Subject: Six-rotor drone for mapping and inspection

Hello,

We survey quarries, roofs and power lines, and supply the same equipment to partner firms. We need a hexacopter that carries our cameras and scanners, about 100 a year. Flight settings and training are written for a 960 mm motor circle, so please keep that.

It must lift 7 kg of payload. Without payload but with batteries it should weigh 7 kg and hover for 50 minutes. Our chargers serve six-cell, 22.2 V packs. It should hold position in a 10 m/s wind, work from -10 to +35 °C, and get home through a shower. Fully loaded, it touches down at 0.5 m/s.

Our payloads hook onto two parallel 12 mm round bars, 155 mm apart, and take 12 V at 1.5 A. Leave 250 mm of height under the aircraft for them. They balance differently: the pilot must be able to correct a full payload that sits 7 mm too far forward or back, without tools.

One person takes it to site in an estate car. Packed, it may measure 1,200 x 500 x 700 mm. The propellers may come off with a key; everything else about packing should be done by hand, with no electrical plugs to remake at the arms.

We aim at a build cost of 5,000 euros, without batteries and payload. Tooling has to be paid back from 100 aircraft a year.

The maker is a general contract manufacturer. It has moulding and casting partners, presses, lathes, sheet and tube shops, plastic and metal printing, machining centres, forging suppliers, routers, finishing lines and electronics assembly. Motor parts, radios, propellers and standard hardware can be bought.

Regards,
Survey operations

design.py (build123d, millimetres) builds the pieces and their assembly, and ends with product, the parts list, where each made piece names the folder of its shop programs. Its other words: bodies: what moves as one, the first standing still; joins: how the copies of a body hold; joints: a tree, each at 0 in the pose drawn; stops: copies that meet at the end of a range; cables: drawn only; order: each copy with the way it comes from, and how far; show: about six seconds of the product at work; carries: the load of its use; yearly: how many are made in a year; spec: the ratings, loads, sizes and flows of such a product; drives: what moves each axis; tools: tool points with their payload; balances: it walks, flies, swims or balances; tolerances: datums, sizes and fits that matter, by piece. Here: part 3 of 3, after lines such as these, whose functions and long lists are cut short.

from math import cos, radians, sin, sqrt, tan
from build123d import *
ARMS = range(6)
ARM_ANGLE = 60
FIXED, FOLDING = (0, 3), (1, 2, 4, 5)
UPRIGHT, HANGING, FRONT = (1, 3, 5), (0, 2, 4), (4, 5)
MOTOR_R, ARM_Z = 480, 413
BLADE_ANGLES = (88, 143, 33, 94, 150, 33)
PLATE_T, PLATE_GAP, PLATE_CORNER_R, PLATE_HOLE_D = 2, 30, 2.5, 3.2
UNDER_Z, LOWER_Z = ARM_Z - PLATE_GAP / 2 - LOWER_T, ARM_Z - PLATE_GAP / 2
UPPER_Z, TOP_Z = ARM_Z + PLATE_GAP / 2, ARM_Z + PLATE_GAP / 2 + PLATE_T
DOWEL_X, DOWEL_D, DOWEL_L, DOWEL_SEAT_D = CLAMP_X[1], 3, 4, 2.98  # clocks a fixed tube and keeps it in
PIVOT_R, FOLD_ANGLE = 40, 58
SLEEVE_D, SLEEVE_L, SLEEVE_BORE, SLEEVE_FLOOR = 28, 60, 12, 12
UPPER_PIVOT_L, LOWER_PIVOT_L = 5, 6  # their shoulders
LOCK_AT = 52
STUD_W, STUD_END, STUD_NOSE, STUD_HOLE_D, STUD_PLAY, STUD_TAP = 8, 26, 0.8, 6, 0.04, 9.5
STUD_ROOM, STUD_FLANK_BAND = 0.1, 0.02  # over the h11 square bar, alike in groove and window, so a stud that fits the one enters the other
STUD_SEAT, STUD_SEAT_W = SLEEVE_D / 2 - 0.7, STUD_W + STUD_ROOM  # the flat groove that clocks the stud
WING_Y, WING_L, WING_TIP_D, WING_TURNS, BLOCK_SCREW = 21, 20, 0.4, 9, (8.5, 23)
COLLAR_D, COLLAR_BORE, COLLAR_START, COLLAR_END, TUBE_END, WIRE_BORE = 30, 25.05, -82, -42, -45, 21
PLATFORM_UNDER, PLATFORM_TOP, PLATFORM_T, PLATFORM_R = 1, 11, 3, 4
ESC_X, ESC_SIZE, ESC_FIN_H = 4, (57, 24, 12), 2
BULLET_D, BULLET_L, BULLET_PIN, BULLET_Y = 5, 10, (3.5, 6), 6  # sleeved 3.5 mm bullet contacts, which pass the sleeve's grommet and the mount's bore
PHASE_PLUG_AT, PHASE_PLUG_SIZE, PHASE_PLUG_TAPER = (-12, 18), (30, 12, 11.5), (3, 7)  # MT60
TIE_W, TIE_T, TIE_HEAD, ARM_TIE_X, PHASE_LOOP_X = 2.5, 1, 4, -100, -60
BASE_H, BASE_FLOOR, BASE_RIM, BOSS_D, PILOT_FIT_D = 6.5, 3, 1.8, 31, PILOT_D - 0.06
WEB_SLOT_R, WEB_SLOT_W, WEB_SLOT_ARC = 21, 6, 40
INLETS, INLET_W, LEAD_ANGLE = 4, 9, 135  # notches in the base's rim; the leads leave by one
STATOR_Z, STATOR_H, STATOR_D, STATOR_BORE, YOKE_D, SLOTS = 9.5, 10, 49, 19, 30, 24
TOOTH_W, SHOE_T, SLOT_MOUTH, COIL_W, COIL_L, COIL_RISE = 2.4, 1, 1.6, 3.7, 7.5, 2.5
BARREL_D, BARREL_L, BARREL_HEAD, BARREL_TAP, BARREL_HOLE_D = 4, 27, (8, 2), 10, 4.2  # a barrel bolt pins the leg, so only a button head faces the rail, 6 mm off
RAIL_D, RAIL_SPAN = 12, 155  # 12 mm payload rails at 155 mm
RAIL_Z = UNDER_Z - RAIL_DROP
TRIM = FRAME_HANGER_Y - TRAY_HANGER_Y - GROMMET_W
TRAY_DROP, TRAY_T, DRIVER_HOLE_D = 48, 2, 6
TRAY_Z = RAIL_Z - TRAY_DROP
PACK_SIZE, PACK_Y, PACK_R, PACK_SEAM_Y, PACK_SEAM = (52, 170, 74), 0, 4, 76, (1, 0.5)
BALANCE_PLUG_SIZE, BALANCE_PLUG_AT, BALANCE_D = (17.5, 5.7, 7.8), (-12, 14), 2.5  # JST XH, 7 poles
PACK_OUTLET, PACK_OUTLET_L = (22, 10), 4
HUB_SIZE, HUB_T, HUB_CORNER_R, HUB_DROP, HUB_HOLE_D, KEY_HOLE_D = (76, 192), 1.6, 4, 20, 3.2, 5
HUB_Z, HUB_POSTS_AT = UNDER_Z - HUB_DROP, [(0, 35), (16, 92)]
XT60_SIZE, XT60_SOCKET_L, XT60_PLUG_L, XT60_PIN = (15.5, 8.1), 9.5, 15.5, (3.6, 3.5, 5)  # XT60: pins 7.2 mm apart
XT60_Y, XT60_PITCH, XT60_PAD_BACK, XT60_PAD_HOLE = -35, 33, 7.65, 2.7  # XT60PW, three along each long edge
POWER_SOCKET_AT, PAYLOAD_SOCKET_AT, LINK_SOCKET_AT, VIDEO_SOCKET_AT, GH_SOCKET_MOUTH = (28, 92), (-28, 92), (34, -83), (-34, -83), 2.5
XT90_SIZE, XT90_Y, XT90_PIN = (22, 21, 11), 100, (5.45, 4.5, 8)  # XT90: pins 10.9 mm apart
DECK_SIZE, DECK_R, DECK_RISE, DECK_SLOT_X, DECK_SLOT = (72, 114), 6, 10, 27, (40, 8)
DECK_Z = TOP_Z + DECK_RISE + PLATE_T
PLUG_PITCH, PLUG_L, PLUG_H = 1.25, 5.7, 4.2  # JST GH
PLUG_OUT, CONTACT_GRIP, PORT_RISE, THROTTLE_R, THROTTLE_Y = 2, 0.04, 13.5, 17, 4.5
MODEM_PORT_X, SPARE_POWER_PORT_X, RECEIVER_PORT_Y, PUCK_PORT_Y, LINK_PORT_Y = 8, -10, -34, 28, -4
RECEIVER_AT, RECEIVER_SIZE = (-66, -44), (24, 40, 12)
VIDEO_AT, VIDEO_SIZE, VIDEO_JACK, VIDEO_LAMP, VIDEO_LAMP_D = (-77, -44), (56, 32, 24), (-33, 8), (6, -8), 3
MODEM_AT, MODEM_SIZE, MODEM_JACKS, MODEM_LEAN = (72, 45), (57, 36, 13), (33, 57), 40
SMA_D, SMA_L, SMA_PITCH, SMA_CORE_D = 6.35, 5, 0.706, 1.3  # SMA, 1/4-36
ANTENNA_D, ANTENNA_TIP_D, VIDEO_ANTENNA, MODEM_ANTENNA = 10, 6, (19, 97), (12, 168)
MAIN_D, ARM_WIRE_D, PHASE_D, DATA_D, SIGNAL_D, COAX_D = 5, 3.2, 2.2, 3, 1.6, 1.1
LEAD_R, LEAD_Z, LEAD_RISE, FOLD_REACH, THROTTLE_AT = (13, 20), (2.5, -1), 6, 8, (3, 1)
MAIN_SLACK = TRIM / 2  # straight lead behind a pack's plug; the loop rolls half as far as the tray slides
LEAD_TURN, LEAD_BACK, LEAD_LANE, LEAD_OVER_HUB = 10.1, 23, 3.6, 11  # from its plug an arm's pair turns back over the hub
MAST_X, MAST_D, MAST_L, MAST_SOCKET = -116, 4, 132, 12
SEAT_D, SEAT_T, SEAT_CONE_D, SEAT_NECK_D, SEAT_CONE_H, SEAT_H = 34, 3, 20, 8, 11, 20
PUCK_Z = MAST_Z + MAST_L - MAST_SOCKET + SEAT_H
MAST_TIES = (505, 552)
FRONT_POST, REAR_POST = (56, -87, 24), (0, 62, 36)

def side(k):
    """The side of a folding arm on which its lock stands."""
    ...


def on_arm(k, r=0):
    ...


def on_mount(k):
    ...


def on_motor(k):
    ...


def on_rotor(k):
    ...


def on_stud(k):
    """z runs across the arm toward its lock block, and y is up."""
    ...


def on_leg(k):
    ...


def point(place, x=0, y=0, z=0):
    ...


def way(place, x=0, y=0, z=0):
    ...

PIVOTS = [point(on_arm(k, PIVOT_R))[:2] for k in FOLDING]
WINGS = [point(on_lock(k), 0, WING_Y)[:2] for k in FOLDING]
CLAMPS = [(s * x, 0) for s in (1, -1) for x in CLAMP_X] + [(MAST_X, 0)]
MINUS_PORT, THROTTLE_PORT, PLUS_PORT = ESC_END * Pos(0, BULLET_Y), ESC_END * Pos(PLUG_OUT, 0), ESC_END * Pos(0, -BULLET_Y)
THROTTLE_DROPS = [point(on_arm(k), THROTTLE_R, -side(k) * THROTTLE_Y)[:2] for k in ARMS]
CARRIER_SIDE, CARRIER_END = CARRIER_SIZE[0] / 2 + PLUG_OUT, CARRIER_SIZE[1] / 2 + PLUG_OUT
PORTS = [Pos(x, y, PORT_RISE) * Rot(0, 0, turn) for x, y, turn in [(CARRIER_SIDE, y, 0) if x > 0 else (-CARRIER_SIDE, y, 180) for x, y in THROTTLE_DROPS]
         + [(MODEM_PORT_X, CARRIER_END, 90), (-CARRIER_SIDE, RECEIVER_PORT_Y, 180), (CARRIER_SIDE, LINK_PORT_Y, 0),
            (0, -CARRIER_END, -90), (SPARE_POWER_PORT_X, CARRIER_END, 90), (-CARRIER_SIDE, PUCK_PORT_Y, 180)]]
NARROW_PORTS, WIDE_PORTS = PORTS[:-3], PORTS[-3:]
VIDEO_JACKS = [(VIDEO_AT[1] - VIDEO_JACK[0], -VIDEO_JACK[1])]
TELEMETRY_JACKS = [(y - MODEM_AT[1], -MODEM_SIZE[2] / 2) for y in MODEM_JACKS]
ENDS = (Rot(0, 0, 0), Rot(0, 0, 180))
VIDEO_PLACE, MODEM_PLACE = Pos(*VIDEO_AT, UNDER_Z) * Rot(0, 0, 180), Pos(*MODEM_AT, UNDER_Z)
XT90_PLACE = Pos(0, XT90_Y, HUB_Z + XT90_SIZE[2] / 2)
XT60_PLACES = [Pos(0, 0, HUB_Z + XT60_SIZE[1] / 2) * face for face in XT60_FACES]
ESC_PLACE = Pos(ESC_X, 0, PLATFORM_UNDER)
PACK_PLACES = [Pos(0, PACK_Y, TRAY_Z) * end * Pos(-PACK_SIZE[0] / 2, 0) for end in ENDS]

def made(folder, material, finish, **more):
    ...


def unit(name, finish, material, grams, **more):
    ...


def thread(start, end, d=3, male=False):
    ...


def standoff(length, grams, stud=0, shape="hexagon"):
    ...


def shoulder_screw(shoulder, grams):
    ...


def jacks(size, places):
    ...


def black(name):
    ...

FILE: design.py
ALLOY, SPRINGY = "aluminium 6061-T6", "aluminium 7075-T6"
LAMINATE = "phenolic laminate"
GRAPHITE, BLACK, ORANGE, SILVER, DARK = "#2b2a2a anodised", "#1c1c1e anodised", "#f07818 anodised", "aluminium", "#18181a plastic"
MOTOR_SET = "frameless brushless outrunner motor 5010, 24 slots 28 poles, 260 rpm/V, 22.2 V 35 A"
SMA_NUT = [thread((0, 0, 0), (SMA_L, 0, 0), SMA_D)]

pieces = {
    "Lower plate": made("lower_plate", SPRINGY, BLACK),
    "Upper plate": made("upper_plate", ALLOY, BLACK),
    "Stiffening ring": made("stiffening_ring", ALLOY, ORANGE),
    "Tube clamp": made("tube_clamp", ALLOY, BLACK),
    "Fixed tube": made("fixed_tube", SPRINGY, GRAPHITE),
    "Folding tube": made("folding_tube", SPRINGY, GRAPHITE),
    "Pivot sleeve": made("pivot_sleeve", ALLOY, BLACK),
    "Lock stud": made("lock_stud", "stainless steel 303", "stainless steel"),
    "Lock block": made("lock_block", ALLOY, BLACK),
    "Motor mount": made("motor_mount", ALLOY, BLACK),
    "Front motor mount": made("motor_mount", ALLOY, ORANGE),
    "Motor base": made("motor_base", ALLOY, SILVER),
    "Motor bell": made("motor_bell", ALLOY, SILVER),
    "Motor shaft": made("motor_shaft", "stainless steel 420", "stainless steel"),
    "Propeller adapter": made("propeller_adapter", ALLOY, BLACK),
    "Propeller cap": made("propeller_cap", ALLOY, SILVER),
    "Leg bracket": made("leg_bracket", ALLOY, BLACK),
    "Leg sleeve": made("leg_sleeve", ALLOY, BLACK),
    "Leg": made("leg", SPRINGY, GRAPHITE),
    "Tee": made("tee", ALLOY, SILVER),
    "Skid": made("skid", SPRINGY, GRAPHITE),
    "Rear skid cap": made("skid_cap", "rubber EPDM", "black rubber"),
    "Front skid cap": made("skid_cap", "rubber EPDM", "#e8231c rubber"),
    "Hanger": made("hanger", ALLOY, BLACK),
    "Tray hanger": made("tray_hanger", ALLOY, BLACK),
    "Rail": made("rail", SPRINGY, GRAPHITE),
    "Tray": made("tray", ALLOY, BLACK),
    "Deck": made("deck", LAMINATE, DARK),
    "Power hub": made("power_hub", "FR4", "black plastic"),
    "Mast foot": made("mast_foot", ALLOY, BLACK),
    "Mast base": made("mast_base", ALLOY, BLACK),
    "Mast": made("mast", SPRINGY, "#2b2a2a paint"),

    "Puck seat": made("puck_seat", ALLOY, BLACK),
    "Canopy": made("canopy", "PA12", "#5d6b78 paint"),
    "Thumb nut": made("thumb_nut", ALLOY, "#4a66d0 anodised"),
    "Stator": unit(MOTOR_SET, "copper", "copper", 68),
    "Magnet ring": unit(MOTOR_SET, "blackened steel", "steel", 40),
    "Upper propeller": unit("carbon composite propeller 22 x 6.6 inch, clockwise", "#4c4b4e plastic", "carbon fibre", 56),
    "Lower propeller": unit("carbon composite propeller 22 x 6.6 inch, anticlockwise", "#4c4b4e plastic", "carbon fibre", 56),
    "Speed controller": unit("brushless speed controller (ESC) 6S 40 A, 60 A peak, its phase current limit set to 35 A, with heat sink and plug-in supply and throttle", "#242428 paint", ALLOY, 38),
    "Lead socket": unit("bullet connector socket 3.5 mm, sleeved, 40 A", "#d8321e plastic", "brass C360", 0.8),
    "Lead plug": unit("bullet connector plug 3.5 mm, sleeved, 40 A", DARK, "brass C360", 0.8),
    "Throttle plug": unit("latching connector plug JST GH, 4 poles, 1 A a pole", "white plastic", "PA6", 0.2),
    "Phase plug": unit("three-pole keyed connector pair MT60, 30 A, 60 A peak", DARK, "PA6", 7),
    "Battery": unit("lithium-ion battery pack 6S 22.2 V 16 Ah, 120 A peak, with protection board (BMS) and thermistor", "#202226 plastic", "PVC", 1450),
    "Battery strap": unit("hook-and-loop strap 20 x 500", "black fabric", "fabric", 7),
    "Rear socket": unit("XT90-S anti-spark connector socket, 120 A peak", "#f0c020 plastic", "PA6", 8),
    "Rear plug": unit("XT90PW connector plug for boards, keyed, 120 A peak", "#f0c020 plastic", "PA6", 7),
    "Front socket": unit("XT90-S anti-spark connector socket, black, 120 A peak", DARK, "PA6", 8),
    "Front plug": unit("XT90PW connector plug for boards, keyed, black, 120 A peak", DARK, "PA6", 7),
    "Arm socket": unit("XT60PW connector socket for boards, right-angled, keyed, black, 30 A, 60 A peak", DARK, "PA6", 3.3),
    "Arm plug": unit("XT60 connector plug, keyed, black, 30 A, 60 A peak", DARK, "PA6", 3.5),
    "Arm fuse": unit("surface-mount fuse 40 A, 10 x 3 x 3, for 25.2 V or more, clears 240 A within 0.5 s", "white plastic", "FR4", 0.3),
    "Autopilot": unit("autopilot with carrier board, two supply inputs, inertial sensors, barometers and ADS-B receiver, 5 V 3 W", "#2c2c30 paint", ALLOY, 73),
    "Signal plug": unit("latching connector plug JST GH, 4 poles, 1 A a pole", "white plastic", "PA6", 0.2),
    "Wide signal plug": unit("latching connector plug JST GH, 6 poles, 1 A a pole", "white plastic", "PA6", 0.3),
    "Receiver": unit("radio command receiver 2.4 GHz, 5 V 0.5 W", DARK, "ABS", 14),
    "Satellite puck": unit("GNSS receiver with compass and arming switch, 5 V 0.6 W", "#55545a plastic", "ABS", 49),
    "Video transmitter": unit("video transmitter 5.8 GHz with two inputs, 12 V 5 W", "#1688e0 paint", ALLOY, 42, threads=jacks(VIDEO_SIZE, VIDEO_JACKS)),
    "Modem": unit("telemetry radio modem 868 MHz, 5 V 4 W", DARK, "ABS", 22, threads=jacks(MODEM_SIZE, TELEMETRY_JACKS)),
    "Video antenna": unit("dipole antenna 5.8 GHz with SMA elbow", DARK, "ABS", 10, threads=SMA_NUT),
    "Modem antenna": unit("dipole antenna 868 MHz with SMA elbow", DARK, "ABS", 16, threads=SMA_NUT),
    "Rail ring": unit("silicone grommet for a 12 mm tube, in a 17 mm hole of a 4 mm wall", "black rubber", "silicone", 2.5),
    "Plate grommet": unit("open grommet for a 52 mm hole in 2 mm sheet", "black rubber", "rubber EPDM", 1.2),
    "Lower grommet": unit("open grommet for a 52 mm hole in 3 mm sheet", "black rubber", "rubber EPDM", 1.4),
    "Sleeve grommet": unit("open grommet for a 12 mm hole in a 3.5 mm wall", "black rubber", "rubber EPDM", 0.4),
    "Tube grommet": unit("end grommet for a 25 mm tube", "black rubber", "rubber EPDM", 1.5),
    "End plug": unit("push-in end plug for a 12 mm tube", "black rubber", "rubber EPDM", 1.2),
    "Rail collar": unit("one-piece clamp collar 12 x 28 x 11, aluminium, with M4 screw", BLACK, ALLOY, 15),
    "Controller tie": unit("cable tie 2.5 x 150", DARK, "PA6", 0.4),
    "Arm tie": unit("cable tie 2.5 x 100", DARK, "PA6", 0.3),
    "Mast tie": unit("cable tie 2.5 x 60", DARK, "PA6", 0.1),
    "Wing screw": unit("wing screw M4x20, cone point, with polyamide locking patch", "zinc steel", "steel", 4, threads=[thread((0, 0, 0), (0, 0, 2 - WING_L), 4, True)]),
    "Pivot bolt": shoulder_screw(UPPER_PIVOT_L, 4),
    "Lower pivot bolt": shoulder_screw(LOWER_PIVOT_L, 4.2),
    "Pivot shim": unit("shim washer 6.4 x 12 x 0.3", "stainless steel", "stainless steel 304", 0.2),
    "Barrel bolt": unit("barrel bolt (binding post) 4 x 27, tapped M3, socket button head", "blackened steel", "steel", 2.6, threads=[thread((0, 0, -BARREL_L), (0, 0, BARREL_TAP - BARREL_L))]),
    "Preload washer": unit("wave spring washer 6.2 x 8.8 for ball bearings, crest to crest, 4 turns of 0.25 strip, 3.5 waves a turn, free height 1.75, 74 N at 1.2", "blackened steel", "spring steel", 0.24),
    "Fold stop": standoff(PLATE_GAP, 1.8, shape="round"),
    "Hub standoff": standoff(HUB_DROP, 1.1),
    "Deck standoff": standoff(DECK_RISE, 0.5),
    "Front canopy post": standoff(FRONT_POST[2], 1.7, 8),
    "Rear canopy post": standoff(REAR_POST[2], 2.5, 8),
    "Bearing outer ring": {"bought": "BEARING 696"},
    "Bearing inner ring": {"bought": "BEARING 696"},
    "Shaft clip": {"bought": "DIN6799 5"},
    "Clamp screw": black("ISO4762 M3x40"),
    "Clamp nut": {"bought": "ISO10511 M3"},
    "Ring screw": black("ISO4762 M3x45"),
    "Clamp dowel": {"bought": "ISO2338 3x4"},
    "Stud screw": {"bought": "ISO7380 M4x8", "finish": "stainless steel"},
    "Friction washer": {"bought": "DIN137 M6"},
    "Rib screw": black("ISO7380 M3x10"),
    "Lower plate screw": black("ISO7380 M3x8"),
    "Upper plate screw": black("ISO7380 M3x8"),
    "Pinch screw": black("ISO4762 M3x14"),
    "Motor screw": black("ISO4762 M3x8"),
    "Adapter screw": black("ISO4762 M3x14"),
    "Mount screw": black("ISO7380 M3x4"),
    "Propeller screw": black("ISO4762 M3x14"),
    "Knee bolt": black("ISO4762 M5x30"),
    "Knee nut": {"bought": "ISO7040 M5"},
    "Knee screw": black("ISO7380 M3x6"),
    "Barrel screw": black("ISO7380 M3x8"),
    "Leg bolt": {"bought": "ISO7380 M3x35"},
    "Skid bolt": {"bought": "ISO7380 M3x25"},
    "Tee screw": black("ISO4762 M3x4"),
    "Leg nut": {"bought": "ISO10511 M3"},
    "Tee wing nut": {"bought": "DIN315 M3"},
    "Hanger screw": black("ISO7380 M3x10"),
    "Tray screw": black("ISO4762 M3x8"),
    "Payload nut": {"bought": "CLINCH M4"},
    "Hub screw": black("ISO7380 M3x8"),
    "Deck screw": black("ISO7380 M3x6"),
    "Post screw": {"bought": "ISO7380 M3x8", "finish": "stainless steel"},
    "Mast screw": black("ISO10642 M3x8"),
}

OUT, UP, DOWN = (1, 0, 0), (0, 0, 1), (0, 0, -1)
BATTERY_PLUGS, LEAD_ENDS = ("Rear plug-1", "Front plug-1"), ("Throttle plug", "Lead socket", "Lead plug")


def copies(name, group=0, each=1):
    """The names of the copies in one of a piece's equal groups."""
    return [f"{name}-{group * each + n + 1}" for n in range(each)]


def one(name, index):
    return f"{name}-{index + 1}"


def tube_of(k):
    return one("Fixed tube", FIXED.index(k)) if k in FIXED else one("Folding tube", FOLDING.index(k))


def mount_of(k):
    return one("Front motor mount", FRONT.index(k)) if k in FRONT else one("Motor mount", k)


def propeller_of(k):
    return one("Upper propeller" if k in UPRIGHT else "Lower propeller", k // 2)


def arm_body(k):
    return f"arm {k + 1}" if k in FOLDING else "frame"


def of_arm(k, *counted):
    return [name for piece, each in counted for name in copies(piece, k, each)]


def rotor_copies(k):
    return [propeller_of(k)] + of_arm(k, ("Motor shaft", 1), ("Shaft clip", 1), ("Motor bell", 1), ("Magnet ring", 1), ("Propeller adapter", 1), ("Adapter screw", 2),
                                      ("Preload washer", 1), ("Propeller cap", 1), ("Propeller screw", 2), ("Bearing inner ring", 2))


def arm_copies(k):
    return ([tube_of(k), mount_of(k)] + of_arm(FOLDING.index(k), ("Pivot sleeve", 1), ("Sleeve grommet", 1), ("Lock stud", 1), ("Stud screw", 1), ("Pivot bolt", 1), ("Lower pivot bolt", 1))
            + of_arm(k, ("Pinch screw", 2), ("Mount screw", 1), ("Motor base", 1), ("Motor screw", 4), ("Stator", 1), ("Bearing outer ring", 2), ("Speed controller", 1), ("Phase plug", 1), ("Controller tie", 2), ("Arm tie", 1))
            + [one(plug, k) for plug in LEAD_ENDS])


HANGERS = copies("Hanger", 0, 4) + copies("Tray hanger", 0, 4)
bodies = {"frame": ["Lower plate-1"],
          "tray": ["Tray-1"] + HANGERS[4:] + copies("Rail ring", 1, 4) + copies("Tray screw", 0, 8) + copies("Payload nut", 0, 4)
          + copies("Battery", 0, 2) + copies("Battery strap", 0, 2),
          **{arm_body(k): arm_copies(k) for k in FOLDING},
          **{f"lock {k + 1}": [one("Wing screw", n)] for n, k in enumerate(FOLDING)},
          **{f"rotor {k + 1}": rotor_copies(k) for k in ARMS}}

UNLOCKED = 360 * WING_TURNS
IN_LINE = {f"rotor {k + 1}": (ARM_ANGLE * k - BLADE_ANGLES[k] + 90) % 180 - 90 for k in ARMS}
FOLDED = {f"fold {k + 1}": -side(k) * FOLD_ANGLE for k in FOLDING}
joints = [{"name": "battery trim", "type": "slide", "on": "frame", "moves": "tray", "at": [RAIL_SPAN / 2, 0, RAIL_Z], "axis": [0, 1, 0], "range": [-TRIM, TRIM], "holds_by": ["Rail ring-5", "Rail-1"]}]
stops = [{"joint": "battery trim", "at": TRIM, "between": ["Rail ring-5", "Rail ring-1"]}, {"joint": "battery trim", "at": -TRIM, "between": ["Rail ring-6", "Rail ring-2"]}]
# The wave washers under the pivot bolts press the plates on the ears; their drag, some 2 N m, keeps an arm where it is put, folded or home.
# A wing screw stands 5.5 mm deep in its stud and frees it at the eighth turn; nothing stops it at the ninth, where 8 mm of its thread are still in the block
for n, k in enumerate(FOLDING):
    fold, lock = f"fold {k + 1}", f"lock {k + 1}"
    joints += [{"name": lock, "type": "screw", "on": "frame", "moves": lock, "at": [*WINGS[n], TOP_Z], "axis": UP, "pitch": 0.7, "range": [0, UNLOCKED]},
               {"name": fold, "type": "hinge", "on": "frame", "moves": arm_body(k), "at": [*PIVOTS[n], ARM_Z], "axis": UP, "range": sorted([0, FOLDED[fold]]),
                "after": {lock: UNLOCKED}, "holds_by": [one("Wing screw", n), one("Lock stud", n)]}]
    stops += [{"joint": lock, "at": 0, "between": [one("Wing screw", n), one("Lock stud", n)]},
              {"joint": fold, "at": 0, "between": [one("Pivot sleeve", n), one("Lock block", n)]},
              {"joint": fold, "at": FOLDED[fold], "between": [tube_of(k), one("Fold stop", n)]}]
joints += [{"name": f"rotor {k + 1}", "type": "hinge", "on": arm_body(k), "moves": f"rotor {k + 1}", "at": point(on_motor(k), 0, 0, STATOR_Z), "axis": UP} for k in ARMS]

# 260 rpm/V gives 0.0367 N m/A: 22 A rated, and 35 A peak in the windings, at which the controller limits the current, whatever the packs' charge.
# That is full throttle: 4400 rpm under the propeller and 46 N of thrust, for 700 W at 20.2 V, which is what 22.2 V packs give under this load.
# Each rotor is balanced with adapter and propeller to G6.3 (2 g mm), by putty inside the bell: 0.1 N at an arm's bending mode, which the autopilot's notch filter follows
drives = [{"joint": f"rotor {k + 1}", "by": [one("Stator", k), one("Magnet ring", k)], "rated": 0.8, "peak": 1.27, "speed": 4400 * 6, "brake": False} for k in ARMS]

# Screws in tapped metal are set with thread locker, and the studs of thumb nuts and the tees' wing nuts have a locking patch; no join lists these
joins = [[clamp_half, tube_of(0 if x > 0 else 3), "clamp"] for clamp_half, (x, _) in zip(copies("Tube clamp", 0, 2 * len(CLAMPS)), 2 * CLAMPS)]
joins += [[one("Clamp dowel", n), one("Tube clamp", len(CLAMPS) + CLAMPS.index((s * DOWEL_X, 0))), "press"] for n, s in enumerate((1, -1))]
for n, k in enumerate(FOLDING):
    joins += [[one("Pivot sleeve", n), tube_of(k), "glue"], [one("Sleeve grommet", n), one("Pivot sleeve", n), "snap"]]
for k in ARMS:
    joins += [[mount_of(k), tube_of(k), "clamp"], [one("Stator", k), one("Motor base", k), "glue"], [one("Motor bell", k), one("Motor shaft", k), "press"],
              [one("Magnet ring", k), one("Motor bell", k), "glue"], [one("Shaft clip", k), one("Motor shaft", k), "snap"], [one("Arm tie", k), tube_of(k), "tie"],
              [one("Controller tie", 2 * k + 1), one("Phase plug", k), "tie"], [one("Phase plug", k), mount_of(k), "glue"]]
    joins += [[ring, one("Motor base", k), "press"] for ring in copies("Bearing outer ring", k, 2)]
    joins += [[one("Arm socket", k), "Power hub-1", "solder"], [one("Arm fuse", k), "Power hub-1", "solder"], [one("Arm plug", k), one("Arm socket", k), "press"]]
    joins += [[one(plug, k), one("Speed controller", k), "press"] for plug in LEAD_ENDS]
    joins += [[tie, held, "tie"] for tie in copies("Controller tie", k, 2) for held in (mount_of(k), one("Speed controller", k))]
for n in range(2):
    joins += [[one("Leg sleeve", n), one("Leg", n), "glue"], [one("Tee", n), one("Skid", n), "glue"], [one("Rear skid cap", n), one("Skid", n), "press"],
              [one("Front skid cap", n), one("Skid", n), "press"], [BATTERY_PLUGS[n], "Power hub-1", "solder"], [one("Mast tie", n), "Mast-1", "tie"]]
    joins += [[one("End plug", n + end), one("Rail", n), "press"] for end in (0, 2)]
    joins += [[one("Rail collar", n + end), one("Rail", n), "clamp"] for end in (0, 2)]
    joins += [[ring, one("Rail", n), "press"] for ring in copies("Rail ring", n, 2)] + [[one("Battery strap", n), held, "tie"] for held in ("Tray-1", "Battery-1", "Battery-2")]
joins += [[one("Rail ring", n), hanger, "snap"] for n, hanger in enumerate(HANGERS)] + [[nut, "Tray-1", "press"] for nut in copies("Payload nut", 0, 4)]
SIGNAL_PLUGS = copies("Signal plug", 0, len(NARROW_PORTS)) + copies("Wide signal plug", 0, len(WIDE_PORTS))
joins += [[plug, "Autopilot-1", "press"] for plug in SIGNAL_PLUGS]  # each clicks in by a latch of its own
joins += [[name, "Lower plate-1", "glue"] for name in ("Video transmitter-1", "Modem-1")]
joins += [["Lower grommet-1", "Lower plate-1", "snap"], ["Plate grommet-1", "Upper plate-1", "snap"]] + [[one("Tube grommet", n), one("Fixed tube", n), "press"] for n in range(2)]
joins += [["Rear plug-1", "Rear socket-1", "press"], ["Front plug-1", "Front socket-1", "press"]]  # sprung contacts that a hand pulls apart
joins += [["Autopilot-1", "Deck-1", "glue"], ["Receiver-1", "Upper plate-1", "glue"],
          ["Mast-1", "Mast base-1", "glue"], ["Puck seat-1", "Mast-1", "glue"], ["Satellite puck-1", "Puck seat-1", "glue"]]


def run(body, d, corners, place=Pos()):
    """A cable's way: straight between the corners, and round each on a little over three diameters."""
    spots = [Vector(point(place, *corner)) for corner in corners]
    ways = [(b - a).normalized() for a, b in zip(spots, spots[1:])]
    through = [(spots[0], ways[0])]
    for spot, before, after in zip(spots[1:], ways, ways[1:]):
        back = 3.15 * d * tan(radians(before.get_angle(after)) / 2)
        through += [(spot - before * back, before), (spot + after * back, after)]
    through.append((spots[-1], ways[-1]))
    return [[body, tuple(p), tuple(t)] for n, (p, t) in enumerate(through) if n == 0 or (p - through[n - 1][0]).length > 0.5]


def cable(d, finish, *runs):
    return {"d": d, "finish": finish, "through": [spot for part in runs for spot in part]}


def from_port(port):
    """Out of a port in the autopilot's side, and down through the deck's slot."""
    (x, y, _), slot = point(port), point(port, 3.5 * SIGNAL_D)[0]
    return [(x, y, PORT_Z), (slot, y, PORT_Z), (slot, y, DUCT_Z)]


def from_hub(k, lane):
    """Out of an arm's plug, back over the hub and up through the centre opening to the pivot; lane 0 is plus, on the inside of the turn, and 1 is minus."""
    plug, root, r, z = XT60_PLACES[k], on_arm(k), LEAD_R[lane], LEAD_Z[lane]
    y, out, over = XT60_PIN[0] * (1 - 2 * lane), XT60_PLUG_L + LEAD_TURN + lane * LEAD_LANE, HUB_Z + LEAD_OVER_HUB
    back, rise, foot = LEAD_BACK + lane * LEAD_LANE, over - plug.position.Z, point(root, r, 0, over - ARM_Z)
    inboard = point(plug, -XT60_PAD_BACK, back, rise)
    if k % 3 == 2:  # round the pivot bolt
        inboard = (foot[0], *inboard[1:])
    return [point(plug, XT60_PLUG_L, y), point(plug, out, y), point(plug, out, back, rise), inboard, foot, point(root, r, 0, z), point(root, PIVOT_R - FOLD_REACH, 0, z)]


def arm_cables(k):
    body, root, tip = arm_body(k), on_arm(k), on_mount(k)
    esc_out, esc_z = ESC_X + ESC_SIZE[0] / 2, PLATFORM_UNDER - ESC_SIZE[2] / 2
    rise = LEAD_RISE if k in FOLDING else 0  # over the lock stud's shank

    def inside(d, y, z, end, aside=0):
        over = [(PIVOT_R + FOLD_REACH, y, z), (PIVOT_R + SLEEVE_FLOOR + 4, y, z), (PIVOT_R + LOCK_AT - STUD_W, y, z + rise), (PIVOT_R + SLEEVE_L + STUD_W, y, z + rise)]
        into = [(COLLAR_START, 0, esc_z - aside), (COLLAR_END, 0, esc_z), end] if aside else [(COLLAR_START, *end[1:]), end]
        return run(body, d, over if rise else over[::3], root) + run(body, d, into, tip)

    leads = [cable(ARM_WIRE_D, colour, run("frame", ARM_WIRE_D, from_hub(k, lane)), inside(ARM_WIRE_D, 0, LEAD_Z[lane], point(ESC_PLACE * port, BULLET_L)))
             for lane, (port, colour) in enumerate(((PLUS_PORT, RED), (MINUS_PORT, JACKET)))]
    (x, y), aside, level = THROTTLE_DROPS[k], -side(k) * THROTTLE_AT[0], THROTTLE_AT[1]
    down = [*from_port(PORTS[k]), (x, y, DUCT_Z), (x, y, ARM_Z + level), point(root, PIVOT_R - FOLD_REACH, aside, level)]
    leads.append(cable(SIGNAL_D, "white plastic", run("frame", SIGNAL_D, down), inside(SIGNAL_D, aside, level, point(ESC_PLACE * THROTTLE_PORT), aside)))
    (plug_x, plug_y), plug_z, coil_z = PHASE_PLUG_AT, PLATFORM_UNDER - PHASE_PLUG_SIZE[2] / 2, PLATFORM_TOP + STATOR_Z - COIL_RISE - PHASE_D / 2
    notch_z = PLATFORM_TOP + BASE_FLOOR + PHASE_D / 2
    for n in (-1, 0, 1):
        gap = n * (PHASE_D + 0.2)
        coil = point(Rot(0, 0, LEAD_ANGLE), WEB_SLOT_R - 1, -gap, coil_z)
        leads += [cable(PHASE_D, "#f08020 rubber", run(body, PHASE_D, [coil, (n - 23, 23 + gap, notch_z), (PHASE_LOOP_X, 23 + gap, notch_z), (PHASE_LOOP_X, plug_y + gap, plug_z), (plug_x - PHASE_PLUG_SIZE[0] / 2, plug_y + gap, plug_z)], tip)),
                  cable(PHASE_D, JACKET, run(body, PHASE_D, [(plug_x + PHASE_PLUG_SIZE[0] / 2, plug_y + gap, plug_z), (esc_out + 10 + gap, plug_y + gap, plug_z), (esc_out + 10 + gap, -1 - gap, esc_z), (esc_out, -1 - gap, esc_z)], tip))]
    return leads


def battery_cables(end, pack_end, plus_colour):
    """From the plug round one half circle to the pack; it bends on four diameters or more wherever the tray is slid."""
    out, across = Vector(0, 1, 0), Vector(-PACK_SIZE[0] / 2, 0, RAIL_Z - XT90_PLACE.position.Z)
    leads = []
    for x, colour in ((XT90_PIN[0], plus_colour), (-XT90_PIN[0], JACKET)):
        plug = Vector(point(XT90_PLACE, x, XT90_SIZE[1]))
        turn = plug + out * MAIN_SLACK
        loop = [("frame", plug, out), ("frame", turn, out), ("frame", turn + (across + out * across.length) / 2, across.normalized()), ("frame", turn + across, -out),
                ("tray", Vector(x + across.X, pack_end, RAIL_Z), -out)]
        leads.append(cable(MAIN_D, colour, [[body, point(end, *spot), way(end, *heading)] for body, spot, heading in loop]))
    return leads


def supply_lead(end, port):
    """From a socket at the hub's end, round the ends of both plates, to the autopilot; it drips below the plates."""
    (x, y), (port_x, port_y, _) = POWER_SOCKET_AT, point(end * port)
    return [point(end, *corner) for corner in ((x, y + GH_SOCKET_MOUTH, SOCKET_Z), (x, SUPPLY_LOOP_Y, SOCKET_Z), (0, SUPPLY_LOOP_Y, LOWER_Z + 8), (0, SUPPLY_LOOP_Y, DUCT_Z),
                                               (port_x, SUPPLY_RISE_Y, DUCT_Z), (port_x, SUPPLY_RISE_Y, PORT_Z), (port_x, port_y, PORT_Z))]


def balance_lead(place):
    """From a pack's outlet to its charging plug."""
    (x, z), end = BALANCE_PLUG_AT, PACK_SIZE[1] / 2
    low, out = z + BALANCE_PLUG_SIZE[2] / 2, end + BALANCE_PLUG_SIZE[1] / 2
    return cable(BALANCE_D, "#2f9e78 rubber", run("tray", BALANCE_D, [(0, out, TRAY_DROP - PACK_OUTLET[1] / 2), (0, out, TRAY_DROP - 11), (x, out, low + 6), (x, out, low)], place))


RED, JACKET = "#d8321e rubber", "black rubber"
PORT_Z, DUCT_Z, BELLY_Z, SOCKET_Z = DECK_Z + PORT_RISE, TOP_Z + 6, UNDER_Z - 12, HUB_Z + PLUG_H / 2
BESIDE_MAST, SUPPLY_LOOP_Y, SUPPLY_RISE_Y, UNDER_LEADS_Z = (MAST_D + DATA_D) / 2 + 0.3, 108, 72, HUB_Z + 7
LINK_DROP, MODEM_DROP, LINK_LANE_X, LINK_LOOP, VIDEO_LEAD_X = (19, -11), (18, 9), 26, (46, -78, HUB_Z + 13), -56

# Supply rails and what they feed:
# 22.2 V, 30 A in hover, 75 A fully loaded, 210 A at most at full throttle: two packs in parallel, 105 A each of the 120 that pack, plug and the hub's inlet bear, by 10 AWG leads and keyed XT90s.
#   The plugs are the hard disconnect. A bank of shunts on the hub measures the current of each, and the autopilot takes throttle back when either passes 110 A.
#   A 40 A fuse on the hub guards each arm's leads: it carries 35 A, and clears the 240 A that both packs can feed into a fault.
#   Hub to each of six speed controllers by a keyed XT60, a 14 AWG pair in its arm and two bullets (35 A peak); controller to its stator by three 1.5 mm2 PTFE wires and a keyed plug (35 A peak). No brakes, no encoders.
#   An arm's leads are a finished harness, drawn through from the root with their small ends first; they lie in a braided sleeve
# 5 V, 3 A, twice: two converters on the hub, each behind its own fuse, feed the autopilot's two inputs (six-core leads, with pack voltage and one pack's current). Either alone carries autopilot, puck, receiver and modem.
# 12 V, 3 A from a third converter behind a third fuse: video transmitter, and an outlet for a gimbal at each end of the hub (JST GH, 8 poles: 12 V at 1.5 A, video, shutter and CAN).
# Signals: a throttle pair from the autopilot to each controller; shutter and CAN by the payload link to the hub's outlets; their two video lines in the transmitter's four-core lead; a coaxial core from each SMA jack into its antenna.
#   The arming switch on the puck and the receiver's kill channel cut all six drives.
cables = [lead for k in ARMS for lead in arm_cables(k)]
cables += battery_cables(ENDS[0], PACK_SIZE[1] / 2 + PACK_OUTLET_L + PACK_Y, RED) + battery_cables(ENDS[1], PACK_SIZE[1] / 2 + PACK_OUTLET_L - PACK_Y, JACKET)
cables += [balance_lead(place) for place in PACK_PLACES]
cables += [cable(COAX_D, "copper", run("frame", COAX_D, [(size[0] / 2, y, z), (size[0] / 2 + antenna[0], y, z)], place))
           for place, size, antenna, spots in ((VIDEO_PLACE, VIDEO_SIZE, VIDEO_ANTENNA, VIDEO_JACKS), (MODEM_PLACE, MODEM_SIZE, MODEM_ANTENNA, TELEMETRY_JACKS)) for y, z in spots]
cables += [cable(d, colour, run("frame", d, corners)) for d, colour, corners in (
    (DATA_D, JACKET, supply_lead(ENDS[0], WIDE_PORTS[1])),
    (DATA_D, RED, supply_lead(ENDS[1], WIDE_PORTS[0])),
    (SIGNAL_D, JACKET, [*from_port(NARROW_PORTS[-1]), (LINK_DROP[0], LINK_PORT_Y, DUCT_Z), (*LINK_DROP, ARM_Z), (*LINK_DROP, UNDER_LEADS_Z), (LINK_LANE_X, -24, UNDER_LEADS_Z),
                        (LINK_LANE_X, -56, UNDER_LEADS_Z), (LINK_LANE_X, *LINK_LOOP[1:]), LINK_LOOP, (LINK_LOOP[0], LINK_SOCKET_AT[1], SOCKET_Z), (LINK_SOCKET_AT[0] + GH_SOCKET_MOUTH, LINK_SOCKET_AT[1], SOCKET_Z)]),
    (SIGNAL_D, JACKET, [(MODEM_PORT_X, CARRIER_END, PORT_Z), (MODEM_PORT_X, 65, PORT_Z), (MODEM_PORT_X, 65, DUCT_Z + 2), (*MODEM_DROP, DUCT_Z + 2), (*MODEM_DROP, UNDER_LEADS_Z),
                        (12, MODEM_AT[1], UNDER_LEADS_Z), (34, MODEM_AT[1], BELLY_Z + 4), (MODEM_AT[0] - MODEM_SIZE[0] / 2, MODEM_AT[1], BELLY_Z + 4)]),
    (SIGNAL_D, RED, [(VIDEO_SOCKET_AT[0] - GH_SOCKET_MOUTH, VIDEO_SOCKET_AT[1], SOCKET_Z), (VIDEO_LEAD_X, VIDEO_SOCKET_AT[1], SOCKET_Z), (VIDEO_LEAD_X, -72, BELLY_Z),
                     (VIDEO_LEAD_X, VIDEO_AT[1] - VIDEO_SIZE[1] / 2, BELLY_Z)]),
    (SIGNAL_D, JACKET, [(RECEIVER_AT[0] + RECEIVER_SIZE[0] / 2, RECEIVER_PORT_Y, DUCT_Z), (-44, RECEIVER_PORT_Y, DUCT_Z), (-44, RECEIVER_PORT_Y, PORT_Z), (-CARRIER_SIDE, RECEIVER_PORT_Y, PORT_Z)]),
    (DATA_D, JACKET, [(-CARRIER_SIDE, PUCK_PORT_Y, PORT_Z), (-45, PUCK_PORT_Y, PORT_Z), (-75, 7, DUCT_Z), (-104, 7, DUCT_Z), (-104, 7, 470), (MAST_X, BESIDE_MAST, MAST_TIES[0] - 10), (MAST_X, BESIDE_MAST, MAST_TIES[1] + 7),
                      (MAST_X, SEAT_D / 2 + 4, PUCK_Z - 9), (MAST_X, SEAT_D / 2 + 4, PUCK_Z)]))]


def put(names, source=None, travel=0):
    step = {"put": [names] if isinstance(names, str) else names}
    return {**step, "from": source, "travel": travel} if source else step


def tied(names):
    return {"put": names, "in_place": "tied"}


def group(name, *steps):
    return {"group": name, "steps": list(steps)}


def arm_steps(k):
    """Motor, tip and, for a folding arm, the whole arm, built aside."""
    up, down = way(on_mount(k), z=1), way(on_mount(k), z=-1)
    bearing = lambda n: [one("Bearing outer ring", 2 * k + n), one("Bearing inner ring", 2 * k + n)]
    steps = [group(f"bell {k + 1}", put(one("Motor bell", k)), put(one("Magnet ring", k), down, 10), put(one("Motor shaft", k), down, 50), put(one("Preload washer", k), down, 30)),
             group(f"motor {k + 1}", put(one("Motor base", k)), put(bearing(0), down, 10), put(bearing(1), up, 10), put(one("Stator", k), up, 20), put(f"@bell {k + 1}", up, 30),
                   put(one("Shaft clip", k), way(on_rotor(k), -1), 15), put(one("Propeller adapter", k), up, 25), put(copies("Adapter screw", k, 2), up, 25)),
             group(f"tip {k + 1}", put(mount_of(k)), put(f"@motor {k + 1}", up, 15), put(copies("Motor screw", k, 4), down, 20), put(one("Speed controller", k), down, 20),
                   put(one("Phase plug", k), down, 20), tied(copies("Controller tie", k, 2)))]
    if k in FOLDING:
        n, inward = FOLDING.index(k), way(on_arm(k), -1)
        steps += [group(f"sleeve {k + 1}", put(one("Pivot sleeve", n)), put(one("Sleeve grommet", n), inward, 25)),
                  group(f"arm {k + 1}", put(tube_of(k)), put(f"@sleeve {k + 1}", inward, 55), put(one("Lock stud", n), way(on_stud(k), z=1), 30), put(one("Stud screw", n), way(on_stud(k), z=-1), 12), *tip_steps(k))]
    return steps


def tip_steps(k):
    return [put(f"@tip {k + 1}", way(on_arm(k), 1), 45), put(one("Mount screw", k), way(on_mount(k), z=-1), 10), put(copies("Pinch screw", k, 2), way(on_mount(k), y=-1), 20),
            put([one(plug, k) for plug in LEAD_ENDS], way(on_arm(k), -1), 7), tied([one("Arm tie", k)])]


def hinge_steps(n):
    """A folding arm slides in between the plates two thirds folded, swings home, and is pinned from both sides."""
    k = FOLDING[n]
    angle = -side(k) * FOLD_ANGLE * 2 / 3
    return [{"put": [f"@arm {k + 1}"], "turn": {"at": [*PIVOTS[n], ARM_Z], "axis": UP, "angle": angle}, "from": way(on_arm(k) * Rot(0, 0, angle), 1), "travel": 100},
            *[put(copy, source, 20) for m, (bolt, source) in enumerate((("Pivot bolt", UP), ("Lower pivot bolt", DOWN)))
              for copy in (one("Pivot shim", 2 * n + m), one("Friction washer", 2 * n + m), one(bolt, n))], put(one("Wing screw", n), UP, 25)]


def leg_steps(n):
    place = on_leg(FIXED[n])
    up, down, out, inward = way(place, z=1), way(place, z=-1), way(place, 1), way(place, -1)
    return [group(f"leg {n + 1}", put(one("Tee", n)), put(one("Skid", n), (0, 1, 0), 240), put(one("Leg", n), up, 35), put(one("Leg sleeve", n), up, 35),
                  put([one(bolt, n) for bolt in ("Barrel bolt", "Leg bolt", "Skid bolt")], out, 40), put([one(name, n) for name in ("Barrel screw", "Leg nut", "Tee wing nut", "Tee screw")], inward, 10),
                  put(one("Rear skid cap", n), (0, 1, 0), 35), put(one("Front skid cap", n), (0, -1, 0), 35)),
            put(f"@leg {n + 1}", down, 40), put(copies("Knee bolt", n, 2), way(place, y=1), 33), put(copies("Knee nut", n, 2), way(place, y=-1), 13), put(one("Knee screw", n), out, 10)]


order = [step for k in ARMS for step in arm_steps(k)]
order += [group(f"hanger {n + 1}", put(hanger), put(one("Rail ring", n), (0, 1, 0), 12)) for n, hanger in enumerate(HANGERS)]

DOWELLED = [join[1] for join in joins if join[0].startswith("Clamp dowel")]
order += [group(f"clamp {n + 1}", put(half), put(one("Clamp dowel", n), UP, 8)) for n, half in enumerate(DOWELLED)]
order += [group(f"tube {n + 1}", put(one("Fixed tube", n)), put(one("Tube grommet", n), way(on_arm(k), -1), 12)) for n, k in enumerate(FIXED)]
order += [
    group("bottom", put("Lower plate-1"), put("Lower grommet-1", UP, 8), *[put(f"@hanger {n + 1}", DOWN, 10) for n in range(4)], put(copies("Hub standoff", 0, 6), DOWN, 10),
          put(copies("Hanger screw", 0, 8) + copies("Hub screw", 0, 6), UP, 12)),
    group("tray", put("Tray-1"), put(copies("Payload nut", 0, 4), UP, 5), *[put(f"@hanger {n + 5}", UP, 10) for n in range(4)], put(copies("Tray screw", 0, 8), DOWN, 12)),
    group("hub", put("Power hub-1"), put(copies("Arm socket", 0, 6) + copies("Arm fuse", 0, 6) + [*BATTERY_PLUGS], UP, 10)),
    group("mast", put("Mast foot-1"), put("Mast base-1", UP, 10), put("Mast screw-1", DOWN, 12)),
    # The frame is built on its back, without arms: blocks and stops are screwed fast first, and the long screws guide clamp halves, lower plate and ring.
    put("Upper plate-1"), put("Plate grommet-1", UP, 8), put(copies("Deck standoff", 0, 4) + copies("Front canopy post", 0, 2) + ["Rear canopy post-1"], UP, 10),
    put(copies("Deck screw", 0, 4) + copies("Post screw", 0, 3), DOWN, 12),
    *[step for n in range(4) for step in (put(one("Lock block", n), DOWN, 10), put(copies("Upper plate screw", n, 2), UP, 12), put(one("Fold stop", n), DOWN, 10), put(one("Upper plate screw", 8 + n), UP, 12))],
    put("Stiffening ring-1", UP, 45), put(copies("Rib screw", 0, 4), UP, 12), put(copies("Ring screw", 0, 4) + copies("Clamp screw", 0, 8), UP, 50),
    put([half for half in copies("Tube clamp", 1, 7)[:6] if half not in DOWELLED], DOWN, 45), *[put(f"@{name} {n + 1}", DOWN, 45) for name in ("clamp", "tube") for n in range(2)],
    put(copies("Tube clamp", 0, 6), DOWN, 30), put("@bottom", DOWN, 20), put(copies("Lower plate screw", 0, 12), DOWN, 12),
    put("Stiffening ring-2", DOWN, 30), put(copies("Rib screw", 1, 4), DOWN, 12), put(copies("Clamp nut", 0, 4), DOWN, 15), put(copies("Leg bracket", 0, 2), DOWN, 10),
    *[step for n in range(4) for step in hinge_steps(n)], *[step for k in FIXED for step in tip_steps(k)],
    put("@hub", DOWN, 40), put(copies("Hub screw", 1, 6), DOWN, 10), *[put(one("Arm plug", k), way(XT60_PLACES[k], 1), 15) for k in ARMS],
    *leg_steps(0), *leg_steps(1), put(["Video transmitter-1", "Modem-1"], DOWN, 30), put("@tray", (0, 0, -1), 120), put(copies("Rail", 0, 2), (0, -1, 0), 290),
    put(copies("Rail collar", 0, 2), (0, -1, 0), 95), put(copies("Rail collar", 1, 2), (0, 1, 0), 95),
    put(copies("End plug", 0, 2), (0, -1, 0), 15), put(copies("End plug", 1, 2), (0, 1, 0), 15),
    put("Video antenna-1", (-1, 0, 0), 20), put(copies("Modem antenna", 0, 2), OUT, 20),
    put("Deck-1", UP, 40), put(copies("Deck screw", 1, 4), UP, 10), put(["Autopilot-1", "Receiver-1"], UP, 40),
    *[put(plug, way(port, 1), 8) for plug, port in zip(SIGNAL_PLUGS, PORTS)],
    put("Tube clamp-7", DOWN, 15), put("Tube clamp-14", UP, 20), put("@mast", UP, 20), put(copies("Clamp screw", 4, 2), UP, 45), put(copies("Clamp nut", 2, 2), DOWN, 10),
    put("Mast-1", UP, 15), put("Puck seat-1", UP, 15),
    put("Battery-1", (0, 1, 0), 220), put("Battery-2", (0, -1, 0), 220), tied(copies("Battery strap", 0, 2)),
    put("Canopy-1", UP, 60), put(copies("Thumb nut", 0, 3), UP, 25), put("Satellite puck-1", UP, 10), tied(copies("Mast tie", 0, 2)),
    *[put(names, way(on_mount(k), z=1), 20) for k in ARMS for names in (propeller_of(k), one("Propeller cap", k), copies("Propeller screw", k, 2))],
    put("Rear socket-1", (0, 1, 0), 15), put("Front socket-1", (0, -1, 0), 15)]

LOCKS = [f"lock {k + 1}" for k in FOLDING]
show = [{"move": {**IN_LINE, **dict.fromkeys(LOCKS, UNLOCKED)}, "seconds": 0.6},
        {"move": FOLDED, "seconds": 1}, {"move": dict.fromkeys(FOLDED, 0), "seconds": 1},
        {"move": {**dict.fromkeys(LOCKS, 0), "battery trim": TRIM / 2}, "seconds": 0.6},
        {"move": {f"rotor {k + 1}": -2160 if k in UPRIGHT else 2160 for k in ARMS}, "seconds": 3.2, "steady": True}]

product = {
    "name": "Survey hexacopter 960", "yearly": 100, "pieces": pieces, "bodies": bodies, "joins": joins, "joints": joints, "stops": stops, "drives": drives,
    "cables": cables, "order": order, "show": show, "balances": True,
    "tools": [{"on": "Tray-1", "at": [0, 0, TRAY_Z - TRAY_T], "payload_kg": 7}],  # on the tray's four nuts, or shared between the rails' ends
    "carries": [{"on": ["Rail-1", "Rail-2"], "newtons": 69}],
    # both flanks of the stud's groove are finished by one cutter from one zero
    "tolerances": {"Pivot sleeve": {"features": [{"at": [0, s * (STUD_SEAT + SLEEVE_D / 2) / 2, LOCK_AT + flank * STUD_SEAT_W / 2], "place": STUD_FLANK_BAND} for s in (1, -1) for flank in (1, -1)]}},
    "spec": {"grams": 7000, "volts": 22.2, "watts": 660, "run_hours": 0.83,
             "loads": [{"on": mount_of(k), "newtons": 46, "way": UP, "at": point(on_motor(k))} for k in (0, 1)]},
}
